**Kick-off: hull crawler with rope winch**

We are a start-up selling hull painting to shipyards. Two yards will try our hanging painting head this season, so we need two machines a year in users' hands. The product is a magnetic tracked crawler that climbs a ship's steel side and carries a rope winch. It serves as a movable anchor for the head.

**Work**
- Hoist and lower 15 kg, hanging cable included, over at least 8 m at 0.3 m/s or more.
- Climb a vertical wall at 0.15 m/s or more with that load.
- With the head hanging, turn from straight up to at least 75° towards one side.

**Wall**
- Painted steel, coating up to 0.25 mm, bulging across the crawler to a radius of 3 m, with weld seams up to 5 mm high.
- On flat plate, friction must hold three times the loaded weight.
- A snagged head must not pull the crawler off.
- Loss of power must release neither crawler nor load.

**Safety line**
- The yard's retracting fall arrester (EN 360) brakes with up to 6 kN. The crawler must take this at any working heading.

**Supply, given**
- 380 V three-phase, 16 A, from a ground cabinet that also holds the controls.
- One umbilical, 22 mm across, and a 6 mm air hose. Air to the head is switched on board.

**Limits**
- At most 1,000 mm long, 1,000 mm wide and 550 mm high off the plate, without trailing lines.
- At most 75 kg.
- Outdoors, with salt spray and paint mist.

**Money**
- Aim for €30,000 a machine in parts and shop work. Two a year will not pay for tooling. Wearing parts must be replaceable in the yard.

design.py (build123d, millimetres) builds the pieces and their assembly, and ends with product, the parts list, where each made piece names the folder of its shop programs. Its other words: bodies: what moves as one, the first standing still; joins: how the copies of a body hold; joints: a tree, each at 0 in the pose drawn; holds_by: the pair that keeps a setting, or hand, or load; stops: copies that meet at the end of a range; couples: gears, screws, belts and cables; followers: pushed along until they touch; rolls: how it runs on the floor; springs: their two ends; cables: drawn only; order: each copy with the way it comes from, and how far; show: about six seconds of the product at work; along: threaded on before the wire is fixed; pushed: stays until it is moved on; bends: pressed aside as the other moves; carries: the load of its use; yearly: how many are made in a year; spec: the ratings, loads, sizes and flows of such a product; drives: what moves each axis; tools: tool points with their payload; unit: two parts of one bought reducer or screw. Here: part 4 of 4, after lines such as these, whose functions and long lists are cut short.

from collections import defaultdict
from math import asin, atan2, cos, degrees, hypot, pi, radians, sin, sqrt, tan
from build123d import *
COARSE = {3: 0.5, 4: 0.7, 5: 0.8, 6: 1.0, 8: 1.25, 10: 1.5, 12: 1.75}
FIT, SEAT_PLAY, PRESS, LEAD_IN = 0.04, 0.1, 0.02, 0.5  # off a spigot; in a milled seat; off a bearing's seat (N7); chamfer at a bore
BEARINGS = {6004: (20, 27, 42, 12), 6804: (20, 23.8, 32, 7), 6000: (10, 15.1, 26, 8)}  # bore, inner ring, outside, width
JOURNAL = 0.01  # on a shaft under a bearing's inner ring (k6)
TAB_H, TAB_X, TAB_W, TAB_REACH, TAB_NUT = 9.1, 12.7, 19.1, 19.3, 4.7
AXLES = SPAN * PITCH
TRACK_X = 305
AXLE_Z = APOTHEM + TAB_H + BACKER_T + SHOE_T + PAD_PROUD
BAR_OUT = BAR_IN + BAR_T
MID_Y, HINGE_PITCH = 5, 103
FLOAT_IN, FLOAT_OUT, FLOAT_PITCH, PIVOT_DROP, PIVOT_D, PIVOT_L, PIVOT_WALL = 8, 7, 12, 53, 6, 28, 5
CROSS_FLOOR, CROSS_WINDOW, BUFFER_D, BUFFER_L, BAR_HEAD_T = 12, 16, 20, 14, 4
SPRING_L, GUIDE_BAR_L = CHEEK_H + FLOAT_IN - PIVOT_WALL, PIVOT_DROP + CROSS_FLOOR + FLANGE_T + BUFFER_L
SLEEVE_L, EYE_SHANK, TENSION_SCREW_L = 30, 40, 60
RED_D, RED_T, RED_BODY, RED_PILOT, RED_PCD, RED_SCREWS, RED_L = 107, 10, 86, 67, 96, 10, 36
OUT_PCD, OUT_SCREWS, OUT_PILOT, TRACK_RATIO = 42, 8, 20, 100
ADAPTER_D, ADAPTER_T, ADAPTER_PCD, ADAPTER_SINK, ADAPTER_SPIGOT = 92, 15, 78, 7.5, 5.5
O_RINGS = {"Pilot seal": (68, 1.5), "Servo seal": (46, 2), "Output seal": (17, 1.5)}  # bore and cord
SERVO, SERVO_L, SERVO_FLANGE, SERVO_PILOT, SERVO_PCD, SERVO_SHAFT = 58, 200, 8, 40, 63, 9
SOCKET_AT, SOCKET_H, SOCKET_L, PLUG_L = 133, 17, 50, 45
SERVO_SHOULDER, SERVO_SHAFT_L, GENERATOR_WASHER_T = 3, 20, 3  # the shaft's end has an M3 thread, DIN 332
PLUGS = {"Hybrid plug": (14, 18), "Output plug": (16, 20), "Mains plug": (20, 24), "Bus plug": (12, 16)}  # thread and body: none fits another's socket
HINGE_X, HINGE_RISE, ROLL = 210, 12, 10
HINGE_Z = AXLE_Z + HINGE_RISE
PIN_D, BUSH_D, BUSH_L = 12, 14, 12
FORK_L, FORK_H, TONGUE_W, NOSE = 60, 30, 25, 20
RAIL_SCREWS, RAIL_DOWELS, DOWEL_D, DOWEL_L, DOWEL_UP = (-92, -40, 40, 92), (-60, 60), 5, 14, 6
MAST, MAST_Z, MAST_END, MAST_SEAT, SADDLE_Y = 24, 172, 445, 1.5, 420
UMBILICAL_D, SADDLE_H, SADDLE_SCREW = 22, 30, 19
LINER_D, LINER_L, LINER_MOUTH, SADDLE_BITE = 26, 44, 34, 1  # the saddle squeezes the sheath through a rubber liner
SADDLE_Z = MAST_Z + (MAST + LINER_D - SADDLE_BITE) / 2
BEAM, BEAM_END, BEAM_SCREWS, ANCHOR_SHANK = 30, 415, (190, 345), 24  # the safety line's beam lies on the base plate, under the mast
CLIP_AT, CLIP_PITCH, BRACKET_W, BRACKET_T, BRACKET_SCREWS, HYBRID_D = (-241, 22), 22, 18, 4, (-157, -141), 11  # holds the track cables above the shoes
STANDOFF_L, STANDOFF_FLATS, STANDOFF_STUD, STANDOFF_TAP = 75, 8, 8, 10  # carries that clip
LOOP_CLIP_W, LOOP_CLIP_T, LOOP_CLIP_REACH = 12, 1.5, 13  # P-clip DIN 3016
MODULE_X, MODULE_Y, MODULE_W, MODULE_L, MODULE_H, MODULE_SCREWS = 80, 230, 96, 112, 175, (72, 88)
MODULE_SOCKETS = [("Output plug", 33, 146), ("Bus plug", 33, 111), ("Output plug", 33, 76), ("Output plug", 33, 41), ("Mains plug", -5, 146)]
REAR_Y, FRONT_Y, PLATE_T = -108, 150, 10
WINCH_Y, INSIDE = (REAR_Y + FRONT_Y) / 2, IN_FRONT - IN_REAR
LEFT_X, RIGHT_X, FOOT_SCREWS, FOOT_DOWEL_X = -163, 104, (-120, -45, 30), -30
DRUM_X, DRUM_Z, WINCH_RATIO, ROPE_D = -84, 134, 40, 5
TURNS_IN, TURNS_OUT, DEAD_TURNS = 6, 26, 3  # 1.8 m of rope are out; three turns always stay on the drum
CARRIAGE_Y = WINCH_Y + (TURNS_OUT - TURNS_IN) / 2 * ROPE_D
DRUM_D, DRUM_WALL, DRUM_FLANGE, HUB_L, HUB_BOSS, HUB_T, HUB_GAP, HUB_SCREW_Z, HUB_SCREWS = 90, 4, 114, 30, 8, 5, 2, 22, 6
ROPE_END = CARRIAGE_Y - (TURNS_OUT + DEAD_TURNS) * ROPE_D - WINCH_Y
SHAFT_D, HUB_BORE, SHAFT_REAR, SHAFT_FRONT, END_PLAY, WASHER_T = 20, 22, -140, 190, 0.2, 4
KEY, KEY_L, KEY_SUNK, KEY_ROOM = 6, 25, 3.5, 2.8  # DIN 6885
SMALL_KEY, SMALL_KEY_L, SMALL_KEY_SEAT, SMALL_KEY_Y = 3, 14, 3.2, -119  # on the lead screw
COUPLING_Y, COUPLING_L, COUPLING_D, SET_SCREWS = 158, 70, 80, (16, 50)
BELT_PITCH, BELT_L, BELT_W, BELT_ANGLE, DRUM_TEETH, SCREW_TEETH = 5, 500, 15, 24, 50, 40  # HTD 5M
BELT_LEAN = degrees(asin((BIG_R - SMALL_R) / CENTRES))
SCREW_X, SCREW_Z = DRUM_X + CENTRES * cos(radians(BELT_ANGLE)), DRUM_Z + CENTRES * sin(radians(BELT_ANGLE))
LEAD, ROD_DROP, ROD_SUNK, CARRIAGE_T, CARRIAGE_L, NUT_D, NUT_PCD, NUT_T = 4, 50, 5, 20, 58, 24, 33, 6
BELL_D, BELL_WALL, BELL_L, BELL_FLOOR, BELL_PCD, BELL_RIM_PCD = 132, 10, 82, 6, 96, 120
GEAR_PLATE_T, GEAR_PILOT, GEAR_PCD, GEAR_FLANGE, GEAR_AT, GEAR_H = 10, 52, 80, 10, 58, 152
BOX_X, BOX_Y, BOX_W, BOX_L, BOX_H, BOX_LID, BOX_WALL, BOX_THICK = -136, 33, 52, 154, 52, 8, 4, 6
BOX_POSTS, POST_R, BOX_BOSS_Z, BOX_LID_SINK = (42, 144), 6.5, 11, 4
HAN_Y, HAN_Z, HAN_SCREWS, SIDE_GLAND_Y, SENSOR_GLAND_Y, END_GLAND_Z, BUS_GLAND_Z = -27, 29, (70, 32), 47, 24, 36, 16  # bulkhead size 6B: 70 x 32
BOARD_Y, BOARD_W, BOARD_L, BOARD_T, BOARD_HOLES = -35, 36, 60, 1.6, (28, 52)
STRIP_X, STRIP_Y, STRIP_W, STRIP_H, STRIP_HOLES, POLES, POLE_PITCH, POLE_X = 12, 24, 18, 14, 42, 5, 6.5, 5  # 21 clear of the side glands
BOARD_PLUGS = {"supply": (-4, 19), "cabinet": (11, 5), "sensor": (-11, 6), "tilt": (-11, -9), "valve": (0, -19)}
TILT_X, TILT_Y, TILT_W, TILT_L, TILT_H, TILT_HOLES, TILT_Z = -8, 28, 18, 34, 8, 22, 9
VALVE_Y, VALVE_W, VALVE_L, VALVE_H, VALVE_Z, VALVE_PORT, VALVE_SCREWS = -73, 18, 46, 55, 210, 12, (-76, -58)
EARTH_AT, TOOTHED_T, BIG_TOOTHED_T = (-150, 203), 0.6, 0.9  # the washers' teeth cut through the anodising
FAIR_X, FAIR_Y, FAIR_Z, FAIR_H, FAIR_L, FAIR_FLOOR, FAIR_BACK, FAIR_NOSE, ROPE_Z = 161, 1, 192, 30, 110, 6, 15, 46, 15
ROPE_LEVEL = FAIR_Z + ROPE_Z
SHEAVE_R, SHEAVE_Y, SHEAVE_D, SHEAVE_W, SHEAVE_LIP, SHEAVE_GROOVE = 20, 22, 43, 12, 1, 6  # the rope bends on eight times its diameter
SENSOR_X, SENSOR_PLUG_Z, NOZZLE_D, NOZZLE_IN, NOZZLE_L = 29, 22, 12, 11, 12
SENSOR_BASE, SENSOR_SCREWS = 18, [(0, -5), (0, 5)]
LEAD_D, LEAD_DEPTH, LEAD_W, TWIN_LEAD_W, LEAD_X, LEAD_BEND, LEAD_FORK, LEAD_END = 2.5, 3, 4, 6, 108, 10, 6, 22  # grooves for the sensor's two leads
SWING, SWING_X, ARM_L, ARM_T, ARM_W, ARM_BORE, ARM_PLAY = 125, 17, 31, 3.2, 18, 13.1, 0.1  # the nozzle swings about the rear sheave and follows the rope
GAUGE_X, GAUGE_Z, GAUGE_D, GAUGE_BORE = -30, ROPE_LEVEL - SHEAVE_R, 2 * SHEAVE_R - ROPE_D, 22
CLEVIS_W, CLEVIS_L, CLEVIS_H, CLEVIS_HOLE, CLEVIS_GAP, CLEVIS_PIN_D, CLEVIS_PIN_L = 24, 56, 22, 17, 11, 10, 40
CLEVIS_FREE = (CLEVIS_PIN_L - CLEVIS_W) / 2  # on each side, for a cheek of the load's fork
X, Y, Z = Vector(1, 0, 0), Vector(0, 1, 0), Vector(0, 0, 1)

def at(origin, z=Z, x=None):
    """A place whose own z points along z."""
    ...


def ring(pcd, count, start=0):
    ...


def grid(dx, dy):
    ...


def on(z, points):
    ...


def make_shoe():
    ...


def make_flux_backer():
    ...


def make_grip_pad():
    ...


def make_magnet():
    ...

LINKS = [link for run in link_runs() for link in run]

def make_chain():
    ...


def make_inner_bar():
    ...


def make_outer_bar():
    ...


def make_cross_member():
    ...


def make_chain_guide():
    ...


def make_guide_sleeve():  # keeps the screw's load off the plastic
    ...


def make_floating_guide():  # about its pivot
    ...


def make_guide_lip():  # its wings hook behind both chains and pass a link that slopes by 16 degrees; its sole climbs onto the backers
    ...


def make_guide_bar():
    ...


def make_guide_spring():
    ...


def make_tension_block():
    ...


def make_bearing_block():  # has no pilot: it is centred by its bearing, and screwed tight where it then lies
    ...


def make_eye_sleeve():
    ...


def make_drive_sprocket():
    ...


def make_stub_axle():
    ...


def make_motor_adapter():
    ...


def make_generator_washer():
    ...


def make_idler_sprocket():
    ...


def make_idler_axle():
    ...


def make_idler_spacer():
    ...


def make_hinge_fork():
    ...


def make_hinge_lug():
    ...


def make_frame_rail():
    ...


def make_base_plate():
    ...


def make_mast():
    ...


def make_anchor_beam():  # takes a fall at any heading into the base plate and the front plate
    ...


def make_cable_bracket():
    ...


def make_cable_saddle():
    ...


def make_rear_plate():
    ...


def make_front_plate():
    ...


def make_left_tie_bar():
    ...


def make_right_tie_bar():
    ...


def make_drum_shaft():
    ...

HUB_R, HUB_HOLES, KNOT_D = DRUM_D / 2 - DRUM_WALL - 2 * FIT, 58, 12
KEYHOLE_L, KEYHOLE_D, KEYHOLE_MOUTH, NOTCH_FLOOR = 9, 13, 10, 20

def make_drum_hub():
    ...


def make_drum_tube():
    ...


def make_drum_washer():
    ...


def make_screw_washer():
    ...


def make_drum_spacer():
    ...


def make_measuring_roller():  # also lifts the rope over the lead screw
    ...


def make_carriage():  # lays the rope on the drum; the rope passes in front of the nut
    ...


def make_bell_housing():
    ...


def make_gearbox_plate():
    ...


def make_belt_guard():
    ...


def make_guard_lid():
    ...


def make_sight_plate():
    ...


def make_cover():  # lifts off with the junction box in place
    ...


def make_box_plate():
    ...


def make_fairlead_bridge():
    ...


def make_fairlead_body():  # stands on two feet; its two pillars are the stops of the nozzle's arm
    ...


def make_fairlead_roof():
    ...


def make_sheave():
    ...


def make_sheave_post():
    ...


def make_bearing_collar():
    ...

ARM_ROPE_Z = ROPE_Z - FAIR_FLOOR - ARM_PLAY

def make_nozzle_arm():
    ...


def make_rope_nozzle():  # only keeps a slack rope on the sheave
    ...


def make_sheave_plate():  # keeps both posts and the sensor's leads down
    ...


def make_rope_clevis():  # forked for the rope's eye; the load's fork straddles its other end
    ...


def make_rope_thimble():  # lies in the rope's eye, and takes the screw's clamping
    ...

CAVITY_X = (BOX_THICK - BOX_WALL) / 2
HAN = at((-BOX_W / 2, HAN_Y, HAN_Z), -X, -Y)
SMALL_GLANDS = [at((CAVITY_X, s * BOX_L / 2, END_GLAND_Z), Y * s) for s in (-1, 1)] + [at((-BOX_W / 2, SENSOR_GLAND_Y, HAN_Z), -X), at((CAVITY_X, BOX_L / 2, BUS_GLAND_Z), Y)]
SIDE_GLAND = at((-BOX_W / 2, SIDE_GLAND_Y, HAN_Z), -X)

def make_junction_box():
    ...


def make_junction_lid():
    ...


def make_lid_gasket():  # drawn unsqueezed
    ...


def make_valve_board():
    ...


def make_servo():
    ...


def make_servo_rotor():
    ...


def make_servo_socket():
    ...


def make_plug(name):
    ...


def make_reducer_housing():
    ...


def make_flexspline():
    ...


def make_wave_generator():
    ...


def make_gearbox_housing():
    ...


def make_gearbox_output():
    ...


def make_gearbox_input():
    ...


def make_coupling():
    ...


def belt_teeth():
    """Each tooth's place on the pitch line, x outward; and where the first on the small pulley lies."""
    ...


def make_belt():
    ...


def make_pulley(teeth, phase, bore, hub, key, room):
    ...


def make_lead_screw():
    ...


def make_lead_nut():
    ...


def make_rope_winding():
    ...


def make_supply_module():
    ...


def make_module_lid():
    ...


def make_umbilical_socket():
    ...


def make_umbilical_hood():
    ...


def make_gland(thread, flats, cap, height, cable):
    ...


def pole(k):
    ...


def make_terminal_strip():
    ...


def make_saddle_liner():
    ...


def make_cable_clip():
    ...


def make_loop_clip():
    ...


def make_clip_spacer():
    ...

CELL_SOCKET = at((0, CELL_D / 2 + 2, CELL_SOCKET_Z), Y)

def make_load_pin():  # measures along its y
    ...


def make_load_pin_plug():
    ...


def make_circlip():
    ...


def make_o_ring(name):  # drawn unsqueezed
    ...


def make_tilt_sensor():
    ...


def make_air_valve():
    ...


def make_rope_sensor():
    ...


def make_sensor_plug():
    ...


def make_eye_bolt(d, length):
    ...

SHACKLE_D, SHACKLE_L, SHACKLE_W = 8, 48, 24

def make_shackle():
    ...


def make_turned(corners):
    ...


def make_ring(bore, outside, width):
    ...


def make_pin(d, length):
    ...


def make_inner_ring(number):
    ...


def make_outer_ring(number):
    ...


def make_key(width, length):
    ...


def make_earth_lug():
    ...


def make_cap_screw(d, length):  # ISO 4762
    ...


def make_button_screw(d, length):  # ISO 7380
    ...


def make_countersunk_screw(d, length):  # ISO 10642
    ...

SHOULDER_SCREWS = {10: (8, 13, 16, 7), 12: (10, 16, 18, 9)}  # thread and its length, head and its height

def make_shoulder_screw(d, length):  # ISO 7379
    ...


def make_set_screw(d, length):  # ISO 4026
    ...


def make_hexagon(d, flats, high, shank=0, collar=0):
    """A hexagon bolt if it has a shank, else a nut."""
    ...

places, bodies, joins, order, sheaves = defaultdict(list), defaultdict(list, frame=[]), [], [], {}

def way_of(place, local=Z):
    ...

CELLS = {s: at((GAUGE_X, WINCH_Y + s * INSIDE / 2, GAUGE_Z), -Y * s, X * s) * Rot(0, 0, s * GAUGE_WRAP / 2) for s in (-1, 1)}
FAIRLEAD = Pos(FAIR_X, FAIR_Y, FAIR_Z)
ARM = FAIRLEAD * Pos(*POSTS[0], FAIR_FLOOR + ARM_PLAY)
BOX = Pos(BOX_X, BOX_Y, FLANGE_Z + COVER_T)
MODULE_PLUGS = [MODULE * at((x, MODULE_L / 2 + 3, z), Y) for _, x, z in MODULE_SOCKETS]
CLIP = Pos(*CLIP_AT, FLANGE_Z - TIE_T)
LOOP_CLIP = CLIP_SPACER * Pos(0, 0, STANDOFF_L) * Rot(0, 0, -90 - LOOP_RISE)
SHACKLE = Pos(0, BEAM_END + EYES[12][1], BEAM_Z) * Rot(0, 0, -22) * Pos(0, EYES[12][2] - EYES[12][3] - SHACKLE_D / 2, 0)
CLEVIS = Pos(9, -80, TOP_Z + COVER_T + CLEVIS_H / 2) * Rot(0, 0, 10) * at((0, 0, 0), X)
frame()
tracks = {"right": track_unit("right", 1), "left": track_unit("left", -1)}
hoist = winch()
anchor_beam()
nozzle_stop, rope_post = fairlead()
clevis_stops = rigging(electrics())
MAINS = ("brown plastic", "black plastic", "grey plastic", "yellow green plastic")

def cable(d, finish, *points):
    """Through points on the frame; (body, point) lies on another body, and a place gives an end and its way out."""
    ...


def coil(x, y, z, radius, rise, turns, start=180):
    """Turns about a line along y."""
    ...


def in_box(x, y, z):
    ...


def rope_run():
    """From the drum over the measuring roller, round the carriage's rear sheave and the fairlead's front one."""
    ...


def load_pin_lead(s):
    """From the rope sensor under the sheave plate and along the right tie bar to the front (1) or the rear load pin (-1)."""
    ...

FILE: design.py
def cables():
    module = [plug * Pos(0, 0, PLUG_L) for plug in MODULE_PLUGS]
    valve_gland, earth_gland, sensor_gland, bus_gland = ([tuple((BOX * gland * Pos(0, 0, z)).position) for z in (-11, -4, 20, 25)] for gland in SMALL_GLANDS)
    valve = Pos(LEFT_X - VALVE_W / 2, VALVE_Y, VALVE_Z)
    clipped = lambda s: [tuple((CLIP * Pos(s * CLIP_PITCH / 2, y, HYBRID_D / 2 + 1.5)).position) for y in (-12, 12)]
    loop_end = [LOOP_CLIP * at((LOOP_CLIP_REACH, s * LOOP_CLIP_W / 2, -HYBRID_D / 2), Y) for s in (1, -1)]
    nozzle = lambda x: ("nozzle", tuple((ARM * Pos(x, SHEAVE_R, ARM_ROPE_Z)).position))
    thimble = lambda s: tuple((CLEVIS * Pos(CLEVIS_HOLE + 8, s * 8, 0)).position)
    line = lambda y, x=0: ("shackle", tuple((SHACKLE * Pos(0, SHACKLE_L + SHACKLE_W / 2 + 4, 0) * Rot(0, 0, 15) * Pos(x, y, 0)).position))
    terminal = lambda side, k: at(in_box(STRIP_X + POLE_X * side, STRIP_Y + pole(k), BOX_BOSS_Z + STRIP_H))
    plug = lambda y, z: at(in_box(BOX_THICK - BOX_W / 2 - 6, HAN_Y + y, HAN_Z + z), X)
    board = {name: at(in_box(CAVITY_X + x, BOARD_Y + y, BOX_BOSS_Z + BOARD_T + 6)) for name, (x, y) in BOARD_PLUGS.items()}
    mains_gland = BOX * SIDE_GLAND * at((0, 0, -8), -Z)
    return [
        cable(UMBILICAL_D, "black rubber", BOX * HAN * Pos(0, 0, 90), (-313, 66, 254), (-296, 124, 252), (-255, 199, 245), (-202, 271, 232), (-151, 343, 215), (-100, 396, 201), at((-LINER_L / 2, SADDLE_Y, SADDLE_Z), -X),
              at((LINER_L / 2 - 8, SADDLE_Y, SADDLE_Z), -X), (53, 401, 207), (69, 355, 236), (73, 290, 260), (76, 200, 272), (83, 13, 275), (84, -126, 275), (81, -304, 265), (75, -498, 250), (69, -720, 235)),
        cable(4, "stainless steel", line(8), line(70), line(440)),  # safety line, kept taut by a retracting fall arrester (EN 360) that brakes a fall with 6 kN at most
        cable(4, "stainless steel", *[line(y, x) for x, y in ring(20, 8, 90) + [(0, 10)]]),  # its eye
        cable(15, "dark grey rubber", line(12), line(40), line(72)),  # its sleeve
        cable(21, "dark grey rubber", line(9), line(11), line(13)),  # and the sleeve's rim
        cable(11, "black rubber", hoist["plug"], (-36, 266, 286), (-42, 220, 280), (-78, 202, 280), (-114, 225, 278), (-130, 275, 268), (-125, 340, 252), (-94, 388, 238), (-50, 422, 229), (0, 432, 226),
              (68, 412, 232), (107, 376, 215), module[0]),
        cable(11, "black rubber", ("left track", tracks["left"]["plug"]), (-197, -138, 149), (-213, -88, 197), (-227, -30, 218), *clipped(1), (-224, 90, 214), (-210, 145, 204), (-196, 200, 192), (-172, 271, 175),
              (-140, 335, 158), (-90, 362, 146), (-20, 376, 142), (66, 384, 142), module[2]),
        cable(11, "dark red rubber", ("right track", tracks["right"]["plug"]), (-105, -172, 125), *loop_end, (-211, -155, 220), (-240, -103, 229), (-251, -45, 225), *clipped(-1),
              (-236, 104, 220), (-221, 166, 213), (-205, 230, 189), (-170, 292, 148), (-120, 350, 118), (-40, 378, 107), (66, 384, 107), module[3]),
        cable(9, "grey rubber", BOX * SIDE_GLAND * Pos(0, 0, -8), BOX * SIDE_GLAND * at((0, 0, 25), -Z), (-220, 108, 247), (-218, 160, 231), (-192, 215, 219), (-160, 280, 198), (-128, 346, 190), (-60, 372, 186), (0, 374, 204), (48, 368, 210), module[4]),
        cable(6, "light green rubber", plug(19, -9), in_box(-4, 12, 22), in_box(-2, 42, 22), *bus_gland, (-146, 166, 234), (-176, 205, 203), (-158, 262, 168), (-138, 318, 134), (-90, 350, 128), (0, 360, 126), (70, 372, 154), (104, 364, 174), module[1]),
        cable(5, "light green rubber", FAIRLEAD * at((SENSOR_X, 62, FAIR_H + SENSOR_PLUG_Z), Y), (171, 99, 246), (133, 135, 248), (70, 158, 252), (22, 172, 240), (4, 208, 224), (-68, 256, 204),
              (-143, 248, 196), (-207, 220, 207), (-241, 166, 228), (-242, 120, 235), (-218, 72, 246), *sensor_gland[:0:-1], in_box(-16, SENSOR_GLAND_Y, HAN_Z), in_box(-1, 10, 31), in_box(-2, -16, 38), board["sensor"]),
        *[load_pin_lead(s) for s in CELLS],
        cable(3, "black rubber", at(in_box(TILT_X - 4, TILT_Y - TILT_L / 2, TILT_Z + TILT_H / 2), -Y), in_box(-13, -2, 23), in_box(-13, -31, 34), board["tilt"]),
        cable(4, "black rubber", board["valve"], in_box(CAVITY_X, -57, 30), *valve_gland, (-146, -88, 268), (-164, -84, 285), valve * Pos(0, 0, VALVE_H)),
        cable(3, "yellow green rubber", terminal(1, 4), in_box(10, 50, 39), *earth_gland, (-148, 156, 256), (-170, 160, 228), (-178, 155, 208), at((EARTH_AT[0] - 16, FRONT_Y + 2, EARTH_AT[1]), -X)),
        cable(6, "light blue plastic", (-285, 10, 250), (-257, -21, 240), (-226, -32, 228), (-192, -18, 222), valve * at((0, VALVE_L / 2 + 8, VALVE_PORT), Y)),  # air; its hose runs on along the umbilical to the ground
        cable(10, "light blue plastic", (-266, -14, 243), (-257, -21, 240), (-246, -27, 236)),  # its push-in coupling
        cable(4, "light blue plastic", valve * at((0, -VALVE_L / 2 - 8, VALVE_PORT), -Y), (-146, -128, 222), (-138, -165, 212), (-150, -200, 192), *coil(-150, -218, 172, 20, -9, 6.5, 90), (-169, -283, 150),
              (-179, -291, 140), (-194, -310, 128), (-214, -327, 110)),  # air for the painting head
        cable(2.5, "black plastic", *[(-260, BOX_Y + HAN_Y + y, 254 + z) for y, z in ring(UMBILICAL_D + 2.5, 6, 270) + [(0, -12)]]),  # a tie, without its head, holds the air hose
        cable(13, "white plastic", (-172, -283, 148), (-183, -296, 137), (-194, -310, 128)),  # its coupling
        cable(ROPE_D, "light grey plastic", *rope_run(),
              nozzle(ARM_L - NOZZLE_IN), nozzle(ARM_L + NOZZLE_L - 4), (234, -3, 224), (215, -20, 246), (169, -28, 248), (126, -23, 250), (91, 7, 250), (54, 55, 266),
              (18, 114, 266), (-4, 185, 256), (-20, 262, 205), *coil(0, 296, MAST_Z, 21, 13, 4, 120), (10, 348, 203), (24, 326, 220), (30, 250, 256), (46, 160, 270), (18, 116, 273), (-10, 160, 272), (-28, 240, 250), (-24, 300, 226),
              (-6, 318, 236), (4, 280, 256), (3, 190, 268), (3, 120, 266), (6, 53, 266), (6, -13, 268), thimble(1)),  # winch rope, its free end stowed round the mast
        cable(ROPE_D, "light grey plastic", thimble(-1), (5, -34, 265), (6, -13, 267)),  # the other leg of its eye, which goes round the thimble
        cable(8, "light grey plastic", (6, -13, 268), (6, 20, 267), (6, 53, 266)),  # the eye is spliced, so a spare rope is reeved by its plain end
        *[cable(10, "dark grey plastic", (6, y - 1.5, 267), (6, y, 267), (6, y + 1.5, 267)) for y in (-13, 52)],  # whippings
        *[cable(d, "light grey plastic", *[("drum", (DRUM_X + KEYHOLE_L / 2, WINCH_Y + ROPE_END, DRUM_Z + r)) for r in radii])  # its fast end and stopper knot, inside the drum
          for d, radii in ((ROPE_D, (DRUM_D / 2 + 2, 36, 26)), (KNOT_D, (DRUM_D / 2 - DRUM_WALL - 1.5, 33, 26)))],
        *[cable(3, colour, plug(8 + 4 * k, 10), in_box(-6, -12 + 6 * k, 43), terminal(-1, k)) for k, colour in enumerate(MAINS)],  # 1.5 mm2
        *[cable(3, colour, terminal(1, k), in_box(8, 26 + 5 * k, 44), in_box(-6, 42 + 2 * k, 34), mains_gland) for k, colour in enumerate(MAINS)],
        cable(3, MAINS[3], terminal(-1, 3), in_box(0, STRIP_Y + 10, 38), terminal(-1, 4)),  # bridges the two earth terminals
        cable(3, "red plastic", plug(0, 0), in_box(-8, -22, 32), board["supply"]),
        cable(3, "white plastic", plug(-10, 0), in_box(0, -34, 36), board["cabinet"]),
    ]


def placed(piece, shape):
    return [place * shape for place in places[piece]]


if __name__ == "__main__":
    assembly = Compound(children=[
        *placed("Base plate", make_base_plate()),  # Base plate
        *placed("Dowel", make_pin(DOWEL_D, DOWEL_L)),  # Dowel
        *placed("Frame rail", make_frame_rail()),  # Frame rail
        *placed("Inner bar", make_inner_bar()),  # Inner bar
        *placed("Reducer housing", make_reducer_housing()),  # Reducer housing
        *placed("Flexspline", make_flexspline()),  # Flexspline
        *placed("Wave generator", make_wave_generator()),  # Wave generator
        *placed("Generator washer", make_generator_washer()),  # Generator washer
        *placed("Motor adapter", make_motor_adapter()),  # Motor adapter
        *placed("Pilot seal", make_o_ring("Pilot seal")),  # Pilot seal
        *placed("Servo seal", make_o_ring("Servo seal")),  # Servo seal
        *placed("Output seal", make_o_ring("Output seal")),  # Output seal
        *placed("Drive sprocket", make_drive_sprocket()),  # Drive sprocket
        *placed("Stub axle", make_stub_axle()),  # Stub axle
        *placed("Cross member", make_cross_member()),  # Cross member
        *placed("Hinge fork", make_hinge_fork()),  # Hinge fork
        *placed("Hinge lug", make_hinge_lug()),  # Hinge lug
        *placed("Flanged bush", make_turned([(PIN_D / 2 + 0.02, -BUSH_L + 1), (BUSH_D / 2 + PRESS, -BUSH_L + 1, 0.3), (BUSH_D / 2 + PRESS, 0), (10, 0), (10, 1), (PIN_D / 2 + 0.02, 1)])),  # Flanged bush
        *placed("Hinge pin", make_shoulder_screw(PIN_D, FORK_L)),  # Hinge pin
        *placed("Lock nut M10", make_hexagon(10, 16, 8.4, collar=3)),  # Lock nut M10
        *placed("Chain guide", make_chain_guide()),  # Chain guide
        *placed("Guide lip", make_guide_lip()),  # Guide lip
        *placed("Guide sleeve", make_guide_sleeve()),  # Guide sleeve
        *placed("Floating guide", make_floating_guide()),  # Floating guide
        *placed("Guide spring", make_guide_spring()),  # Guide spring
        *placed("Guide bar", make_guide_bar()),  # Guide bar
        *placed("Guide buffer", make_ring(PIN_D + END_PLAY, BUFFER_D, BUFFER_L)),  # Guide buffer
        *placed("Pivot pin", make_turned([(0, 0), ((PIVOT_D + JOURNAL) / 2, 0, LEAD_IN), ((PIVOT_D + JOURNAL) / 2, PIVOT_L, LEAD_IN), (2, PIVOT_L), (2, PIVOT_L - 6), (0, PIVOT_L - 6)])),  # Pivot pin
        *placed("Idler sprocket", make_idler_sprocket()),  # Idler sprocket
        *placed("Bearing 6004 inner ring", make_inner_ring(6004)),  # Bearing 6004 inner ring
        *placed("Bearing 6004 outer ring", make_outer_ring(6004)),  # Bearing 6004 outer ring
        *placed("Idler axle", make_idler_axle()),  # Idler axle
        *placed("Idler spacer", make_idler_spacer()),  # Idler spacer
        *placed("Outer bar", make_outer_bar()),  # Outer bar
        *placed("Eye bolt", make_eye_bolt(10, EYE_SHANK)),  # Eye bolt
        *placed("Bearing block", make_bearing_block()),  # Bearing block
        *placed("Tension block", make_tension_block()),  # Tension block
        *placed("Nut M6", make_hexagon(6, 10, 5.2)),  # Nut M6
        *placed("Tension screw", make_hexagon(6, 10, 4, shank=TENSION_SCREW_L)),  # Tension screw
        *placed("Servo", make_servo()),  # Servo
        *placed("Servo rotor", make_servo_rotor()),  # Servo rotor
        *placed("Servo socket", make_servo_socket()),  # Servo socket
        *placed("Hybrid plug", make_plug("Hybrid plug")),  # Hybrid plug
        *placed("Output plug", make_plug("Output plug")),  # Output plug
        *placed("Mains plug", make_plug("Mains plug")),  # Mains plug
        *placed("Bus plug", make_plug("Bus plug")),  # Bus plug
        *placed("Chain", make_chain()),  # Chain
        *placed("Flux backer", make_flux_backer()),  # Flux backer
        *placed("Magnet", make_magnet()),  # Magnet
        *placed("Shoe", make_shoe()),  # Shoe
        *placed("Grip pad", make_grip_pad()),  # Grip pad
        *placed("Eye sleeve", make_eye_sleeve()),  # Eye sleeve
        *placed("Long eye bolt", make_eye_bolt(10, EYE_SHANK + SLEEVE_L)),  # Long eye bolt
        *placed("Rear plate", make_rear_plate()),  # Rear plate
        *placed("Bearing 6804 inner ring", make_inner_ring(6804)),  # Bearing 6804 inner ring
        *placed("Bearing 6804 outer ring", make_outer_ring(6804)),  # Bearing 6804 outer ring
        *placed("Bearing 6000 inner ring", make_inner_ring(6000)),  # Bearing 6000 inner ring
        *placed("Bearing 6000 outer ring", make_outer_ring(6000)),  # Bearing 6000 outer ring
        *placed("Drum shaft", make_drum_shaft()),  # Drum shaft
        *placed("Key", make_key(KEY, KEY_L)),  # Key
        *placed("Small key", make_key(SMALL_KEY, SMALL_KEY_L)),  # Small key
        *placed("Drum hub", make_drum_hub()),  # Drum hub
        *placed("Drum tube", make_drum_tube()),  # Drum tube
        *placed("Rope winding", make_rope_winding()),  # Rope winding
        *placed("Carriage", make_carriage()),  # Carriage
        *placed("Lead screw", make_lead_screw()),  # Lead screw
        *placed("Lead nut", make_lead_nut()),  # Lead nut
        *placed("Guide rod", make_pin(PIN_D - FIT / 2, INSIDE + 2 * ROD_SUNK)),  # Guide rod
        *placed("Left tie bar", make_left_tie_bar()),  # Left tie bar
        *placed("Right tie bar", make_right_tie_bar()),  # Right tie bar
        *placed("Fairlead bridge", make_fairlead_bridge()),  # Fairlead bridge
        *placed("Front plate", make_front_plate()),  # Front plate
        *placed("Mast", make_mast()),  # Mast

        *placed("Anchor beam", make_anchor_beam()),  # Anchor beam
        *placed("Anchor eye", make_eye_bolt(12, ANCHOR_SHANK)),  # Anchor eye
        *placed("Bell housing", make_bell_housing()),  # Bell housing
        *placed("Coupling", make_coupling()),  # Coupling
        *placed("Gearbox plate", make_gearbox_plate()),  # Gearbox plate
        *placed("Gearbox housing", make_gearbox_housing()),  # Gearbox housing
        *placed("Gearbox output", make_gearbox_output()),  # Gearbox output
        *placed("Gearbox input", make_gearbox_input()),  # Gearbox input
        *placed("Set screw M6x10", make_set_screw(6, 10)),  # Set screw M6x10
        *placed("Belt guard", make_belt_guard()),  # Belt guard
        *placed("Screw pulley", make_pulley(SCREW_TEETH, belt_teeth()[1], 10, 38, 3, 1.4)),  # Screw pulley
        *placed("Drum pulley", make_pulley(DRUM_TEETH, 90 - BELT_LEAN, SHAFT_D, 50, KEY, KEY_ROOM)),  # Drum pulley
        *placed("Drum spacer", make_drum_spacer()),  # Drum spacer
        *placed("Belt", make_belt()),  # Belt
        *placed("Drum washer", make_drum_washer()),  # Drum washer
        *placed("Screw washer", make_screw_washer()),  # Screw washer
        *placed("Guard lid", make_guard_lid()),  # Guard lid
        *placed("Sight plate", make_sight_plate()),  # Sight plate
        *placed("Fairlead body", make_fairlead_body()),  # Fairlead body
        *placed("Fairlead roof", make_fairlead_roof()),  # Fairlead roof
        *placed("Nozzle arm", make_nozzle_arm()),  # Nozzle arm
        *placed("Rope nozzle", make_rope_nozzle()),  # Rope nozzle
        *placed("Rope sensor", make_rope_sensor()),  # Rope sensor
        *placed("Sheave", make_sheave()),  # Sheave
        *placed("Sheave post", make_sheave_post()),  # Sheave post
        *placed("Load pin", make_load_pin()),  # Load pin
        *placed("Load pin plug", make_load_pin_plug()),  # Load pin plug
        *placed("Measuring roller", make_measuring_roller()),  # Measuring roller
        *placed("Circlip", make_circlip()),  # Circlip
        *placed("Bearing collar", make_bearing_collar()),  # Bearing collar
        *placed("Sheave plate", make_sheave_plate()),  # Sheave plate
        *placed("Sensor plug", make_sensor_plug()),  # Sensor plug
        *placed("Supply module", make_supply_module()),  # Supply module
        *placed("Module lid", make_module_lid()),  # Module lid
        *placed("Toothed washer", make_ring(5.3, 10, TOOTHED_T)),  # Toothed washer
        *placed("Toothed washer M10", make_ring(10.5, 18, BIG_TOOTHED_T)),  # Toothed washer M10
        *placed("Earth lug", make_earth_lug()),  # Earth lug
        *placed("Cover", make_cover()),  # Cover
        *placed("Box plate", make_box_plate()),  # Box plate
        *placed("Cable bracket", make_cable_bracket()),  # Cable bracket
        *placed("Cable clip", make_cable_clip()),  # Cable clip
        *placed("Clip spacer", make_clip_spacer()),  # Clip spacer
        *placed("Loop clip", make_loop_clip()),  # Loop clip
        *placed("Junction box", make_junction_box()),  # Junction box
        *placed("Insert M3", make_turned([(1.5, -4), (2, -4), (2, 0), (1.5, 0)])),  # Insert M3
        *placed("Insert M4", make_turned([(2, -6), (2.5, -6), (2.5, 0), (2, 0)])),  # Insert M4
        *placed("Gland M12", make_gland(12, 15, 16.5, 22, 6)),  # Gland M12
        *placed("Gland M16", make_gland(16, 19, 21, 25, 9)),  # Gland M16
        *placed("Gland nut M12", make_hexagon(12, 15, 3)),  # Gland nut M12
        *placed("Gland nut M16", make_hexagon(16, 19, 3)),  # Gland nut M16
        *placed("Umbilical socket", make_umbilical_socket()),  # Umbilical socket
        *placed("Umbilical hood", make_umbilical_hood()),  # Umbilical hood
        *placed("Umbilical gland", make_gland(32, 36, 35, 26, UMBILICAL_D)),  # Umbilical gland
        *placed("Valve board", make_valve_board()),  # Valve board
        *placed("Terminal strip", make_terminal_strip()),  # Terminal strip
        *placed("Tilt sensor", make_tilt_sensor()),  # Tilt sensor
        *placed("Junction lid", make_junction_lid()),  # Junction lid
        *placed("Lid gasket", make_lid_gasket()),  # Lid gasket
        *placed("Air valve", make_air_valve()),  # Air valve
        *placed("Cable saddle", make_cable_saddle()),  # Cable saddle
        *placed("Saddle liner", make_saddle_liner()),  # Saddle liner
        *placed("Shackle", make_shackle()),  # Shackle
        *placed("Shackle pin", make_turned([(0, -SHACKLE_W - SHACKLE_D), (SHACKLE_D / 2, -SHACKLE_W - SHACKLE_D), (SHACKLE_D / 2, 0), (6, 0), (6, 6, 1), (0, 6)])),  # Shackle pin
        *placed("Rope clevis", make_rope_clevis()),  # Rope clevis
        *placed("Rope thimble", make_rope_thimble()),  # Rope thimble
        *placed("Clevis pin", make_shoulder_screw(CLEVIS_PIN_D, CLEVIS_PIN_L)),  # Clevis pin
        *placed("Lock nut M8", make_hexagon(8, 13, 6.8, collar=2.4)),  # Lock nut M8
        *placed("Button screw M3x6", make_button_screw(3, 6)),  # Button screw M3x6
        *placed("Button screw M3x8", make_button_screw(3, 8)),  # Button screw M3x8
        *placed("Button screw M3x12", make_button_screw(3, 12)),  # Button screw M3x12
        *placed("Button screw M3x16", make_button_screw(3, 16)),  # Button screw M3x16
        *placed("Button screw M4x8", make_button_screw(4, 8)),  # Button screw M4x8
        *placed("Button screw M4x10", make_button_screw(4, 10)),  # Button screw M4x10
        *placed("Button screw M4x12", make_button_screw(4, 12)),  # Button screw M4x12
        *placed("Button screw M4x16", make_button_screw(4, 16)),  # Button screw M4x16
        *placed("Button screw M4x20", make_button_screw(4, 20)),  # Button screw M4x20
        *placed("Button screw M5x10", make_button_screw(5, 10)),  # Button screw M5x10
        *placed("Button screw M8x16", make_button_screw(8, 16)),  # Button screw M8x16
        *placed("Countersunk screw M3x8", make_countersunk_screw(3, 8)),  # Countersunk screw M3x8
        *placed("Countersunk screw M4x12", make_countersunk_screw(4, 12)),  # Countersunk screw M4x12
        *placed("Cap screw M10x25", make_cap_screw(10, 25)),  # Cap screw M10x25
        *placed("Cap screw M10x30", make_cap_screw(10, 30)),  # Cap screw M10x30
        *placed("Cap screw M10x40", make_cap_screw(10, 40)),  # Cap screw M10x40
        *placed("Cap screw M3x8", make_cap_screw(3, 8)),  # Cap screw M3x8
        *placed("Cap screw M3x10", make_cap_screw(3, 10)),  # Cap screw M3x10
        *placed("Cap screw M4x16", make_cap_screw(4, 16)),  # Cap screw M4x16
        *placed("Cap screw M4x20", make_cap_screw(4, 20)),  # Cap screw M4x20
        *placed("Cap screw M4x25", make_cap_screw(4, 25)),  # Cap screw M4x25
        *placed("Cap screw M5x16", make_cap_screw(5, 16)),  # Cap screw M5x16
        *placed("Cap screw M5x20", make_cap_screw(5, 20)),  # Cap screw M5x20
        *placed("Cap screw M5x25", make_cap_screw(5, 25)),  # Cap screw M5x25
        *placed("Cap screw M5x40", make_cap_screw(5, 40)),  # Cap screw M5x40
        *placed("Cap screw M5x70", make_cap_screw(5, 70)),  # Cap screw M5x70
        *placed("Cap screw M6x25", make_cap_screw(6, 25)),  # Cap screw M6x25
        *placed("Cap screw M8x20", make_cap_screw(8, 20)),  # Cap screw M8x20
        *placed("Cap screw M8x25", make_cap_screw(8, 25)),  # Cap screw M8x25
    ])


# ---------------------------------------------------------------- product
ALUMINIUM, STAINLESS = "aluminium 6061-T6", "stainless steel 304"
BLACK, SERVO_GREY = "#24262b anodised", "#3a4048 paint"
MADE = {
    (ALUMINIUM, "aluminium"): ["Shoe", "Tension block", "Bearing block", "Hinge fork", "Hinge lug", "Cable saddle", "Rear plate", "Front plate", "Left tie bar", "Right tie bar", "Drum hub", "Drum tube",
                               "Carriage", "Bell housing", "Gearbox plate", "Belt guard", "Fairlead roof", "Nozzle arm", "Rope clevis", "Rope thimble", "Idler spacer"],
    (ALUMINIUM, BLACK): ["Inner bar", "Outer bar", "Cross member", "Motor adapter", "Idler sprocket", "Base plate", "Frame rail", "Mast", "Anchor beam", "Fairlead bridge", "Fairlead body", "Sheave",
                         "Measuring roller", "Cable bracket"],
    (STAINLESS, "stainless steel"): ["Guide sleeve", "Guide spring", "Guide bar", "Generator washer", "Drive sprocket", "Stub axle", "Idler axle", "Eye sleeve", "Drum shaft", "Drum spacer", "Drum washer", "Screw washer",
                                     "Sight plate", "Sheave post", "Bearing collar", "Rope nozzle"],
    ("mild steel S235", "zinc steel"): ["Flux backer"],
    ("rubber NBR", "#3c3a38 rubber"): ["Grip pad"],
    ("acetal (POM)", "black plastic"): ["Chain guide", "Floating guide"],
    ("stainless steel 420", "stainless steel"): ["Guide lip"],
    ("foam", "black foam"): ["Lid gasket"],
    ("brass C260", "brass"): ["Sheave plate"],
    ("PC", "clear"): ["Guard lid"],
    ("aluminium 5052-H32", "#45c4ee paint"): ["Cover", "Box plate"],
    ("PA12", "#f0542c paint"): ["Junction box", "Junction lid"],
    ("FR4", "green"): ["Valve board"],
}


def thread(male, d, pitch, place, length):
    return {"male": male, "d": d, "pitch": pitch, "from": list(place.position), "to": list((place * Pos(0, 0, -length)).position)}


def bought(name, finish, grams=None, *threads, material=None):
    return {key: value for key, value in dict(bought=name, finish=finish, grams=grams, threads=list(threads), material=material).items() if value}


SERVO_UNIT = "servo motor 58 mm, 400 W, 1.27 N m, 3000 rpm, 600 V DC link, with drive, multi-turn encoder, thermal protector, shaft seal and 24 V holding brake"
REDUCER = "strain wave reducer size 25, 100:1, with cross-roller output bearing and seal"
GEARBOX = "right-angle planetary gearbox 64 mm, 40:1, 45 N m"
SCREW_SET = "lead screw Tr16x4 with machined ends and flanged nut"
SUPPLY = "servo supply module 380 V three-phase, 600 V DC link 5 A, 24 V 5 A, with fused outputs, brake resistor and safe torque off"
CONNECTOR = "heavy-duty connector size 6B, 400 V 16 A, power and signal modules, two levers, flange gasket"
SHACKLE_SET = "long D shackle 8 mm, stainless, breaks at 30 kN"
STEEL = "stainless steel"
BOUGHT = {
    "Magnet": bought("block magnet NdFeB N52 12 x 12 x 15, nickel and epoxy coated", "#6b5f58 paint", 16, material="steel"),
    "Chain": bought("self-lubricating roller chain C2040, pitch 25.4, 1270 mm, nickel-plated carbon steel, 2.6 kN allowable, A1 tabs with M4 nuts", "nickel", 790,
                    *[thread(False, 4, 0.7, link * Pos(TAB_X, 0, TAB_H), TAB_NUT) for link in LINKS], material="steel"),
    "Servo": bought(SERVO_UNIT, SERVO_GREY, 1550, material="aluminium"),
    "Servo rotor": bought(SERVO_UNIT, "steel", 380, thread(False, 3, 0.5, Pos(0, 0, SERVO_SHAFT_L), 9), material="steel"),
    "Servo socket": bought(SERVO_UNIT, "nickel", 70, thread(True, 14, 1, at((SOCKET_L + 8, 0, SOCKET_H), X), 8), material="brass"),
    **{name: bought(kind, "black plastic", grams, thread(False, PLUGS[name][0], 1, Pos(0, 0, 9), 9)) for name, kind, grams in (
        ("Hybrid plug", "hybrid plug M14 for power and fieldbus, 630 V 10 A, socket contacts, keyed, for 11 mm cable", 25),
        ("Output plug", "hybrid plug M16 for power and fieldbus, 630 V 10 A, pin contacts, keyed, for 11 mm cable", 30),
        ("Mains plug", "power plug M20, 3 poles and earth, 630 V 20 A, socket contacts, keyed, for 9 mm cable", 45),
        ("Bus plug", "signal plug M12, 8 poles, 30 V 2 A, keyed, for 6 mm cable", 18))},
    "Reducer housing": bought(REDUCER, "steel", 860, material="steel"),
    "Flexspline": bought(REDUCER, "steel", 400, *[thread(False, 8, 1.25, spot, 13) for spot in on(RED_L, ring(OUT_PCD, OUT_SCREWS))], material="steel"),
    "Wave generator": bought(REDUCER, "steel", 240, material="steel"),
    "Gearbox housing": bought(GEARBOX, "#34363a paint", 1500, *[thread(False, 5, 0.8, at((x, GEAR_H, GEAR_AT + y), Y), 12) for x, y in ring(SERVO_PCD, 4, 45)], material="aluminium"),
    "Gearbox output": bought(GEARBOX, "steel", 400, material="steel"),
    "Gearbox input": bought(GEARBOX, "steel", 300, material="steel"),
    "Coupling": bought("jaw coupling 80 mm with a friction torque limiter set to 13 N m, bores 20 with keyways", BLACK, 950, *[thread(False, 6, 1, at((0, COUPLING_D / 2 - 6, z), Y), 21) for z in SET_SCREWS], material="aluminium"),
    "Lead screw": bought(SCREW_SET, STEEL, 370, thread(False, 4, 0.7, Rot(180, 0, 0), 10), material=STAINLESS),
    "Lead nut": bought(SCREW_SET, "bronze", 110, material="bronze"),
    "Guide rod": bought("hardened and ground stainless shaft 12 x 248", STEEL, 215, material="stainless steel 420"),
    "Drum pulley": bought("timing pulley HTD 5M, 50 teeth, 15 wide, 30 long, bore 20 with keyway", "aluminium", 260, material="aluminium"),
    "Screw pulley": bought("timing pulley HTD 5M, 40 teeth, 15 wide, 30 long, bore 10 with keyway", "aluminium", 170, material="aluminium"),
    "Belt": bought("timing belt HTD 500-5M-15", "black rubber", 30, material="rubber"),
    "Rope winding": bought("HMPE rope 5 mm with a polyester cover, 12 kN", "light grey plastic", 160, material="HDPE"),
    "Key": bought("parallel key DIN 6885 A 6 x 6 x 25", "steel", 7, material="steel"),
    "Small key": bought("parallel key DIN 6885 A 3 x 3 x 14", "steel", 1, material="steel"),
    "Flanged bush": bought("flanged polymer plain bearing 12 x 14 x 12", "dark grey plastic", 1, material="acetal (POM)"),
    **{name: bought(f"shoulder screw ISO 7379 {d} x {length}, M{size}, stainless", STEEL, grams, thread(True, size, COARSE[size], Pos(0, 0, -length), reach), material=STAINLESS)
       for name, d, length, grams in (("Hinge pin", PIN_D, FORK_L, 78), ("Clevis pin", CLEVIS_PIN_D, CLEVIS_PIN_L, 39)) for size, reach, *_ in [SHOULDER_SCREWS[d]]},
    "Eye bolt": bought("eye bolt M10 x 40, stainless", STEEL, 110, thread(True, 10, 1.5, Location(), EYE_SHANK), material=STAINLESS),
    "Long eye bolt": bought("eye bolt M10 x 70, stainless", STEEL, 130, thread(True, 10, 1.5, Pos(0, 0, -SLEEVE_L - 10), EYE_SHANK - 10), material=STAINLESS),
    "Anchor eye": bought("rotating eye bolt M12 x 24, working load 750 kg in every direction", "zinc steel", 200, thread(True, 12, COARSE[12], Location(), ANCHOR_SHANK), material="steel"),
    "Shackle": bought(SHACKLE_SET, STEEL, 75, thread(False, SHACKLE_D, COARSE[SHACKLE_D], Pos(0, 0, (SHACKLE_D - SHACKLE_W) / 2), SHACKLE_D), material=STAINLESS),
    "Shackle pin": bought(SHACKLE_SET, STEEL, 18, thread(True, SHACKLE_D, COARSE[SHACKLE_D], Pos(0, 0, -SHACKLE_W), SHACKLE_D), material=STAINLESS),
    "Saddle liner": bought("split EPDM grommet with bell mouths, for 22 mm cable", "black rubber", 17, material="rubber EPDM"),
    "Cable clip": bought("twin cable clip 2 x 11 mm, rubber lined", "black plastic", 6, material=STAINLESS),
    "Loop clip": bought("P-clip DIN 3016 for 11 mm cable, band 12, rubber lined", "black plastic", 5, material=STAINLESS),
    "Clip spacer": bought("hexagon spacer M5 x 75, male and female, black stainless", "black", 31, thread(True, 5, COARSE[5], Location(), STANDOFF_STUD),
                          thread(False, 5, COARSE[5], Pos(0, 0, STANDOFF_L), STANDOFF_TAP), material=STAINLESS),
    "Supply module": bought(SUPPLY, "#2c2e33 paint", 1900, *[thread(False, 5, 0.8, at((x, y, 0), -Z), 12) for x, y in grid(*MODULE_SCREWS)],
                            *[thread(True, PLUGS[plug][0], 1, at((x, MODULE_L / 2 + 11, z), Y), 8) for plug, x, z in MODULE_SOCKETS], material="aluminium"),
    "Module lid": bought(SUPPLY, "#9a9896 paint", 40, material="aluminium"),
    "Umbilical socket": bought(CONNECTOR, "light grey paint", 130, material="aluminium"),
    "Umbilical hood": bought(CONNECTOR, "#4a505a paint", 150, thread(False, 32, 1.5, Pos(0, 0, 42), 12), material="aluminium"),
    "Umbilical gland": bought("cable gland M32 x 1.5, for 18 to 25 mm", "nickel", 70, thread(True, 32, 1.5, Location(), 8), material="brass"),
    "Gland M12": bought("GLAND M12", "light grey plastic"),
    "Gland M16": bought("GLAND M16", "light grey plastic"),
    **{f"Gland nut M{d}": bought(f"lock nut M{d} x 1.5 for a cable gland", "light grey plastic", 1, thread(False, d, 1.5, Pos(0, 0, 3), 3), material="PA6") for d in (12, 16)},
    "Terminal strip": bought("terminal strip, 5 poles, 500 V 24 A", "grey plastic", 18),
    "Air valve": bought("3/2 solenoid valve 24 V 2 W, 8 bar", "white paint", 110, material="aluminium"),
    "Rope sensor": bought("summing strain gauge amplifier, 24 V 40 mA, two PNP limit outputs, two input leads", STEEL, 90,
                          *[thread(False, 3, 0.5, at((x, y, -LEAD_DEPTH), -Z), 6.5) for x, y in SENSOR_SCREWS], thread(True, 12, 1, at((0, 28, SENSOR_PLUG_Z), Y), 8), material=STAINLESS),
    "Load pin": bought("flanged radial load pin, journal 10, 200 N, overload stop 2 kN, strain gauge bridge 5 V, socket M8", STEEL, 85, thread(True, 8, 1, CELL_SOCKET * Pos(0, 0, 7), 7), material="stainless steel 420"),
    "Load pin plug": bought("sensor plug M8, 4 poles, keyed, for 2.5 mm cable", "black plastic", 5, thread(False, 8, 1, Pos(0, 0, 8), 8)),
    "Tilt sensor": bought("inclinometer 360 degrees, 24 V 15 mA, PNP window output, lead with JST XH plug", "black plastic", 12),
    "Circlip": {**bought("circlip DIN 472 26 x 1.2, stainless", STEEL, 1.6, material="stainless spring steel 301"), "flexible": True},
    "Guide buffer": bought("cellular polyurethane buffer 20 x 12 x 14, 450 N at 7 mm", "beige foam", 2, material="foam"),
    "Pivot pin": bought(f"parallel pin ISO 8733 {PIVOT_D} x {PIVOT_L}, stainless, with an M4 thread in one end to draw it by", STEEL, 5.5, material=STAINLESS),
    **{name: bought(f"ORING {bore}x{cord}", "black rubber", material="rubber NBR") for name, (bore, cord) in O_RINGS.items()},
    "Sensor plug": bought("sensor plug M12, 4 poles, keyed", "dark grey plastic", 12, thread(False, 12, 1, Pos(0, 0, 9), 9)),
    "Earth lug": bought("ring terminal M5 for 2.5 mm2", "tin", 2, material="copper"),
    "Toothed washer": bought("serrated lock washer DIN 6798 A 5.3", STEEL, 0.3, material=STAINLESS),
    "Toothed washer M10": bought("serrated lock washer DIN 6798 A 10.5", STEEL, 1.2, material=STAINLESS),
    "Insert M3": bought("INSERT M3x4", "brass"),
    "Insert M4": bought("INSERT M4x6", "brass"),
    "Dowel": bought(f"ISO2338 {DOWEL_D}x{DOWEL_L}", STEEL),
    "Tension screw": bought(f"ISO4017 M6x{TENSION_SCREW_L}", STEEL),
    "Nut M6": bought("ISO4032 M6", STEEL),
    **{f"Lock nut M{d}": bought(f"ISO7040 M{d}", STEEL) for d in (8, 10)},
    **{f"Bearing {number} {part} ring": bought(f"BEARING {number}", STEEL) for number in BEARINGS for part in ("inner", "outer")},  # sealed, with C3 clearance for the N7 seats
    **{name: bought(f"{standard} {name.split()[-1]}", STEEL) for kind, standard in (("Cap", "ISO4762"), ("Button", "ISO7380"), ("Countersunk", "ISO10642"), ("Set", "ISO4026")) for name in places if name.startswith(kind + " screw")},
}


def hinge(name, parent, point, axis, moves=None, **more):
    return {"name": name, "type": "hinge", "on": parent, "moves": moves or name, "at": list(point), "axis": list(axis), **more}


SIDES = (("right", 1), ("left", -1))
GUIDES = [(side, track, guide) for side, track in tracks.items() for guide in track["guides"]]
SCREW_RATIO = DRUM_TEETH / SCREW_TEETH
LAY = SCREW_RATIO * LEAD  # one rope's width for each turn of the drum
ROPE_PULL = [-0.7, -0.71, 0]  # on the rear sheave, with the carriage at the rear and the nozzle swung right round

product = {
    "name": "Magnetic tracked wall-climbing crawler with rope winch",
    "yearly": 2,
    "pieces": {**{name: {"folder": name.lower().replace(" ", "_"), "material": material, "finish": finish} for (material, finish), names in MADE.items() for name in names}, **BOUGHT},
    "bodies": dict(bodies),  # chains and shoes run round the sprockets, but are listed with their track's frame
    "joins": joins,  # screws without a lock nut are set with thread locker, and the shackle's pin is wired; neither is listed
    "joints": [
        *[joint for side, s in SIDES for joint in (
            hinge(f"{side} roll", "frame", (s * HINGE_X, MID_Y, HINGE_Z), -Y * s, f"{side} track", range=[-ROLL, ROLL], holds_by="load"),  # the magnets hold the track to the plate, whose curve sets it
            hinge(f"{side} drive", f"{side} track", (s * TRACK_X, -AXLES / 2, AXLE_Z), -X, f"{side} sprocket"),
            hinge(f"{side} idler", f"{side} track", (s * TRACK_X, AXLES / 2, AXLE_Z), -X),
            hinge(f"{side} rotor", f"{side} track", (s * (TRACK_X - BAR_OUT - ADAPTER_T), -AXLES / 2, AXLE_Z), -X))],
        hinge("winch", "frame", (DRUM_X, WINCH_Y, DRUM_Z), Y, "drum", range=[-360 * TURNS_IN, 360 * TURNS_OUT]),
        hinge("winch rotor", "frame", (DRUM_X, FRONT_Y + BELL_L + GEAR_PLATE_T + GEAR_AT, DRUM_Z + GEAR_H), Z),
        hinge("lead screw", "frame", (SCREW_X, WINCH_Y, SCREW_Z), Y),
        {"name": "level wind", "type": "slide", "on": "frame", "moves": "carriage", "at": [SCREW_X, CARRIAGE_Y, SCREW_Z - ROD_DROP], "axis": [0, 1, 0], "range": [-LAY * TURNS_OUT, LAY * TURNS_IN]},
        *[hinge(name, body, middle, Z) for name, (body, middle) in sheaves.items()],
        hinge("measuring roller", "frame", (GAUGE_X, WINCH_Y, GAUGE_Z), Y),
        hinge("nozzle", "frame", ARM.position, Z, range=[-SWING, 0], holds_by="load"),
        *[{"name": guide["name"], "type": "slide", "on": f"{side} track", "moves": guide["name"], "at": list(guide["pivot"]), "axis": [0, 0, 1], "range": [-FLOAT_OUT, FLOAT_IN]} for side, _, guide in GUIDES],
        *[hinge(guide["rocker"], guide["name"], guide["pivot"], X, range=[-FLOAT_PITCH, FLOAT_PITCH]) for *_, guide in GUIDES],
        {"name": "clevis pin", "type": "slide", "on": "frame", "moves": "clevis pin", "at": list((CLEVIS * Pos(-CLEVIS_HOLE, 0, 0)).position), "axis": list(way_of(CLEVIS)),
         "range": [-CLEVIS_FREE, CLEVIS_FREE], "holds_by": "hand"},
        hinge("shackle", "frame", SHACKLE.position, Z, slack=True),  # it swings every way in its eye
    ],
    "stops": [
        *[{"joint": f"{side} roll", "at": end, "between": [tracks[side]["lug"], tracks[side]["fork"]]} for side, _ in SIDES for end in (-ROLL, ROLL)],
        *[{"joint": guide[joint], "at": end, "between": [guide[piece], guide[other]]} for *_, guide in GUIDES for joint, end, piece, other in (
            ("name", -FLOAT_OUT, "bar", "buffer"), ("name", FLOAT_IN, "guide", "bush"), ("rocker", -FLOAT_PITCH, "guide", "bar"), ("rocker", FLOAT_PITCH, "guide", "bar"))],
        *[{"joint": "nozzle", "at": end, "between": nozzle_stop} for end in (-SWING, 0)],
        *[{"joint": "clevis pin", "at": end, "between": pair} for end, pair in zip((-CLEVIS_FREE, CLEVIS_FREE), clevis_stops)],
    ],
    "followers": [follower for _, track, guide in GUIDES for follower in ({"joint": guide["name"], "between": [guide["bar"], guide["buffer"]], "toward": -1},
                                                                          {"joint": guide["rocker"], "between": [guide["lips"][0], track["chains"][0]], "pushed": True})],
    "springs": [{"copy": guide["spring"], "from": [f"{side} track", list(guide["pivot"] + Z * (PIVOT_WALL + SPRING_L))], "to": [guide["rocker"], list(guide["pivot"] + Z * PIVOT_WALL)]} for side, _, guide in GUIDES],
    "bends": [[guide["buffer"], guide["bar"]] for *_, guide in GUIDES],

    "couples": [
        *[{"follows": f"{side} idler", "drive": f"{side} drive", "between": [track["idler"], track["sprocket"]], "belt": chain} for side, track in tracks.items() for chain in track["chains"]],
        *[{"follows": f"{side} rotor", "drive": f"{side} drive", "ratio": -TRACK_RATIO, "between": [track["generator"], track["flexspline"]], "unit": True} for side, track in tracks.items()],
        {"follows": "winch rotor", "drive": "winch", "ratio": WINCH_RATIO, "between": [hoist["input"], hoist["output"]], "unit": True},
        {"follows": "lead screw", "drive": "winch", "between": hoist["pulleys"], "belt": hoist["belt"]},
        {"follows": "level wind", "drive": "lead screw", "ratio": -LEAD / 360, "between": [hoist["nut"], hoist["lead screw"]], "unit": True},
    ],
    # Tracks: 1.27 N m x 100 x 0.72, peak by the reducer's limit; 85 kg on the wall ask 24 N m of each, a turn on the spot 70. At the peak a chain carries 1.75 kN.
    # Winch: motor and gearbox give 1.27 N m x 40 x 0.9, peak by the gearbox's limit; 15 kg ask 8 N m with the sheaves and the level wind.
    #   The rope sensor cuts out at 190 N, and the coupling slips at 13 N m, 250 to 300 N, also against the closed brake. The rope's way is laid out for the motor's 850 N.
    # A shoe pulls 190 N through 0.3 of paint; the 38 on the plate hold 4.3 kN of friction. On a 6 mm weld seam each track keeps 0.9 kN of it; a snagged rope asks 0.62 kN of the right one.
    # Peeling: a guide's two lips hold 420 N or more, and the buffers load the three guides 420, 280 and 135 N. Both tracks hold 450 N m, or 290 through 0.8 more paint; a snagged rope asks 155.
    # The tension screws are backed off half a turn from taut, so that the chains drape over a seam.
    "drives": [
        *[{"joint": f"{side} drive", "by": [track["servo"], track["rotor"]], "rated": 91, "peak": 200, "speed": 180, "brake": True} for side, track in tracks.items()],
        {"joint": "winch", "by": [hoist["servo"], hoist["rotor"]], "rated": 45, "peak": 70, "speed": 450, "brake": True},
    ],
    "tools": [{"on": rope_post, "at": [FAIR_X + SWING_X + SHEAVE_R, FAIR_Y - SHEAVE_R, ROPE_LEVEL], "payload_kg": 15}],  # the load hangs on the rope, which leaves its sheave here
    "rolls": {"along": [0, 1, 0], "wheels": [[f"{side} drive", track["sprocket"]] for side, track in tracks.items()]},  # the sprockets roll on their chains
    # Rails: 380 V three-phase, 16 A, from the ground cabinet's breaker and residual-current device through umbilical, plug, terminal strip, the grey lead (4 x 1.5 mm2) and its plug to the supply module;
    #   600 V DC link, 5 A, and 24 V, 5 A, from the supply module; 24 V, 1 A, from the cabinet through the umbilical to the valve board.
    # Each servo has its driver, encoder and brake output built in; one hybrid cable from the supply module brings it DC link (2.5 A peak), 24 V, earth and fieldbus.
    # The fieldbus and both stop channels run from the plug through the green lead to the supply module; the stop button on the cabinet's pendant
    #   opens the mains contactor and takes the torque off all three servos, whose brakes then close.
    # The valve board switches the air valve (black lead), feeds the rope sensor (green lead) and the tilt sensor, and passes their three outputs on to the cabinet; a broken lead reads as off.
    # The rope sensor sums both load pins (two black leads with M8 plugs): 0.40 of the rope's pull, wherever carriage and nozzle stand. One output goes off under 30 N and stops paying out;
    #   the other goes off over 190 N and stops hoisting and both tracks. After such a trip the winch is referenced anew, as the coupling may have slipped.
    # With a taut rope the tilt sensor stops a turn 30 degrees to the left and 85 to the right of straight up, 5 short of the nozzle's stops; the crawler backs to go further left.
    # The earth wire ends on a screw of its own in the front plate; toothed washers bond mast, saddle and anchor beam to it.
    "cables": cables(),
    "order": order,
    "show": [
        {"move": {"roll": 450}, "seconds": 2.5},
        {"move": {"right roll": 8, "left roll": 8}, "seconds": 0.8},
        {"move": {"right roll": 0, "left roll": 0}, "seconds": 0.7},
        {"move": {"winch": 900}, "seconds": 2, "steady": True},
        {"move": {"roll": 0, "winch": 0}, "seconds": 2.5},
    ],
    "carries": [{"on": [rope_post], "newtons": 290, "way": ROPE_PULL}],  # 15 kg on both parts of the rope
    "spec": {"grams": 69000, "size": [None, None, 487], "volts": 380, "watts": 1300,
             "loads": [{"on": rope_post, "newtons": 1680, "way": ROPE_PULL},  # the motor's 850 N on both parts of the rope
                       {"on": "Measuring roller-1", "newtons": 340, "way": list(way_of(CELLS[1], -Y))},  # and on the roller's wrap
                       {"on": "Anchor eye-1", "newtons": 6000, "way": [0, 1, 0]}, {"on": "Anchor eye-1", "newtons": 6000, "way": [1, 0, 0]}]},  # the arrester's braking force, heading up the wall and across it
}
